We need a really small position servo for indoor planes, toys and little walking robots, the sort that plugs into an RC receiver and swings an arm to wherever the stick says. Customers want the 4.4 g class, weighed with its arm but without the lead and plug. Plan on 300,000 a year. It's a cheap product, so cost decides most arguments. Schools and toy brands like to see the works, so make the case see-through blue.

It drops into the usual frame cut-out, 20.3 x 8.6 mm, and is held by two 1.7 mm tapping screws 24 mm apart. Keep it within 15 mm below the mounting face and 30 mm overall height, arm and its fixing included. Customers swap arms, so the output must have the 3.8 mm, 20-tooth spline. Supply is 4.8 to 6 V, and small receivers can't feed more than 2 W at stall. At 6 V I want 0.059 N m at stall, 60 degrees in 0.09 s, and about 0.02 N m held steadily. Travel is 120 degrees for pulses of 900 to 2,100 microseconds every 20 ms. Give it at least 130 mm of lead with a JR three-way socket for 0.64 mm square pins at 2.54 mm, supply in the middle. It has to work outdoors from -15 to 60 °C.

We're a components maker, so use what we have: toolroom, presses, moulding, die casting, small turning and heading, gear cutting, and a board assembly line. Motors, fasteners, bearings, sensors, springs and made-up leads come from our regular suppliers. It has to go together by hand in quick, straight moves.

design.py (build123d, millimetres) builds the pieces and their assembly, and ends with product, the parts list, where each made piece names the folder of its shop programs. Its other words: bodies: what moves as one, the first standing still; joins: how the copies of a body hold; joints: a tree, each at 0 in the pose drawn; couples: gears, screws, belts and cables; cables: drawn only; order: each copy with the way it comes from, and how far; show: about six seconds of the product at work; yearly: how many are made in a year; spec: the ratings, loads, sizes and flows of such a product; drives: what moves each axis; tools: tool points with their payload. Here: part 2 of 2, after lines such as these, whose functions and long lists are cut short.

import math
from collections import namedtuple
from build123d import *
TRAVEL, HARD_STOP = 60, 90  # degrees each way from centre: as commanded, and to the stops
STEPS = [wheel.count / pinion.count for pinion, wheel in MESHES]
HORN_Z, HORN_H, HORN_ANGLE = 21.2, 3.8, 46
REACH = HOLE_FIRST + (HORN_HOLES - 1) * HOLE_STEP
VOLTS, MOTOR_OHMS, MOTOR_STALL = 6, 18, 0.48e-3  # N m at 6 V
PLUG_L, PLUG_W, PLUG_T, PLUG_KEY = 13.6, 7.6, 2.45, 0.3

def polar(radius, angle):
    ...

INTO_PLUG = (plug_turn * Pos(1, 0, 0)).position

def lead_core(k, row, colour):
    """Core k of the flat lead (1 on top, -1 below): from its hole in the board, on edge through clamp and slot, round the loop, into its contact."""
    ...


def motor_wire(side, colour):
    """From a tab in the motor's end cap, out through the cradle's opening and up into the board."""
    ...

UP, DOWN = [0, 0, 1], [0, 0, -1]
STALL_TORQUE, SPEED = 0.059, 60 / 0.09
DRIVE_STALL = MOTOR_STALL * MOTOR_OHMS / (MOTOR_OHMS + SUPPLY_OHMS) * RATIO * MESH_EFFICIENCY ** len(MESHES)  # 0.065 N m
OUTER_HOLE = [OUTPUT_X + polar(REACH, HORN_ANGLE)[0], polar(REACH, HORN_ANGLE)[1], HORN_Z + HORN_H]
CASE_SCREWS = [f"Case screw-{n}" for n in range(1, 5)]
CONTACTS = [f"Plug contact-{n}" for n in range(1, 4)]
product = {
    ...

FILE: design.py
    "couples": [
        {"follows": "fourth gear", "drive": "output", "ratio": -STEPS[4], "between": ["Fourth gear-1", "Output gear-1"]},
        {"follows": "third gear", "drive": "fourth gear", "ratio": -STEPS[3], "between": ["Third gear-1", "Fourth gear-1"]},
        {"follows": "second gear", "drive": "third gear", "ratio": -STEPS[2], "between": ["Second gear-1", "Third gear-1"]},
        {"follows": "first gear", "drive": "second gear", "ratio": -STEPS[1], "between": ["First gear-1", "Second gear-1"]},
        {"follows": "rotor", "drive": "first gear", "ratio": -STEPS[0], "between": ["Motor pinion-1", "First gear-1"]},
    ],
    "drives": [{"joint": "output", "by": ["Motor-1", "Motor rotor-1"], "rated": round(DRIVE_STALL / 3, 4), "peak": STALL_TORQUE, "speed": SPEED, "brake": False}],
    "tools": [{"on": "Horn-1", "at": OUTER_HOLE, "payload_kg": 0.18}],
    # Supply: 4.8 to 6 V from the receiver, 0.33 A at stall, by the plug's middle contact and the red core to hole J1.2; brown is ground (J1.1).
    # Logic rail: 3.3 V, 5 mA, from the regulator U3, for the controller U1, the bridge's inputs, the potentiometer and the thermistor.
    # Command: 900 to 2100 microsecond pulses every 20 ms, by the orange core to J1.3, R1 and U1.
    # Motor: H-bridge U2 (1.8 A), by the red and the blue wire from holes M1. Cores and wires bear 1 A, the contacts 3 A.
    # Potentiometer: 3.3 V, U1's analogue input and ground, by its own three legs in holes RV1.
    # Temperature: R2 and the 10 kilohm thermistor RT1 in series from 3.3 V to ground; U1 reads the voltage between them.
    # There is no brake, fan, fuse or stop button: the host cuts the supply.
    "cables": [
        lead_core(1, 0, "#f08a30 plastic"), lead_core(0, 2, "#d8281e plastic"), lead_core(-1, -2, "#5c2622 plastic"),
        motor_wire(1, "red plastic"), motor_wire(-1, "blue plastic"),
    ],
    "order": [
        {"group": "motor", "steps": [{"put": ["Motor-1", "Motor rotor-1"]}, {"put": ["Motor pinion-1"], "from": UP, "travel": 5}]},
        {"group": "sensor", "steps": [{"put": ["Potentiometer-1", "Potentiometer rotor-1"]}, {"put": ["Feedback shaft-1"], "from": UP, "travel": 5}]},
        {"put": ["Middle case-1"]},
        {"put": ["Inner pin-1", "Outer pin-1"], "from": UP, "travel": 8},
        {"put": ["@motor"], "from": DOWN, "travel": 15},
        {"put": ["@sensor"], "from": DOWN, "travel": 15},
        # The lead is bought with its plug on
        {"put": ["Plug housing-1"], "from": UP, "travel": 10},
        {"put": CONTACTS, "from": list(-INTO_PLUG), "travel": PLUG_L},
        # The board comes with the lead and the motor's wires in its holes and slides onto the potentiometer's legs.
        # The legs and the motor's tabs are then soldered from below, where all five lie in the open.
        {"put": ["Board-1"], "from": DOWN, "travel": 10},
        # The gears get silicone grease; the flat sets the output gear's tab midway between the stops when the potentiometer is centred
        *[{"put": [f"{name} gear-1"], "from": UP, "travel": 10} for name in ("Second", "First", "Third", "Fourth", "Output")],
        {"put": ["Top cover-1"], "from": UP, "travel": 15},
        # The lead is pressed into its clamp as the cover goes on
        {"put": ["Bottom cover-1"], "from": DOWN, "travel": 10},
        {"put": CASE_SCREWS, "from": DOWN, "travel": 18},
        {"put": ["Horn-1"], "from": UP, "travel": 6},
        {"put": ["Horn screw-1"], "from": UP, "travel": 8},
    ],
    "show": [
        {"move": {"output": TRAVEL}, "seconds": 1.2},
        {"move": {"output": -TRAVEL}, "seconds": 2},
        {"move": {"output": TRAVEL / 2}, "seconds": 1.2},
        {"move": {"output": -TRAVEL / 2}, "seconds": 0.8},
        {"move": {"output": 0}, "seconds": 0.8},
    ],
    "spec": {
        "grams": 4.4, "volts": VOLTS, "watts": VOLTS ** 2 / MOTOR_OHMS,
        "loads": [{"joint": "output", "newton_metres": STALL_TORQUE},
                  {"on": "Horn-1", "newtons": STALL_TORQUE * 1000 / REACH, "way": [*polar(1, HORN_ANGLE + 90), 0], "at": OUTER_HOLE}],
    },
}
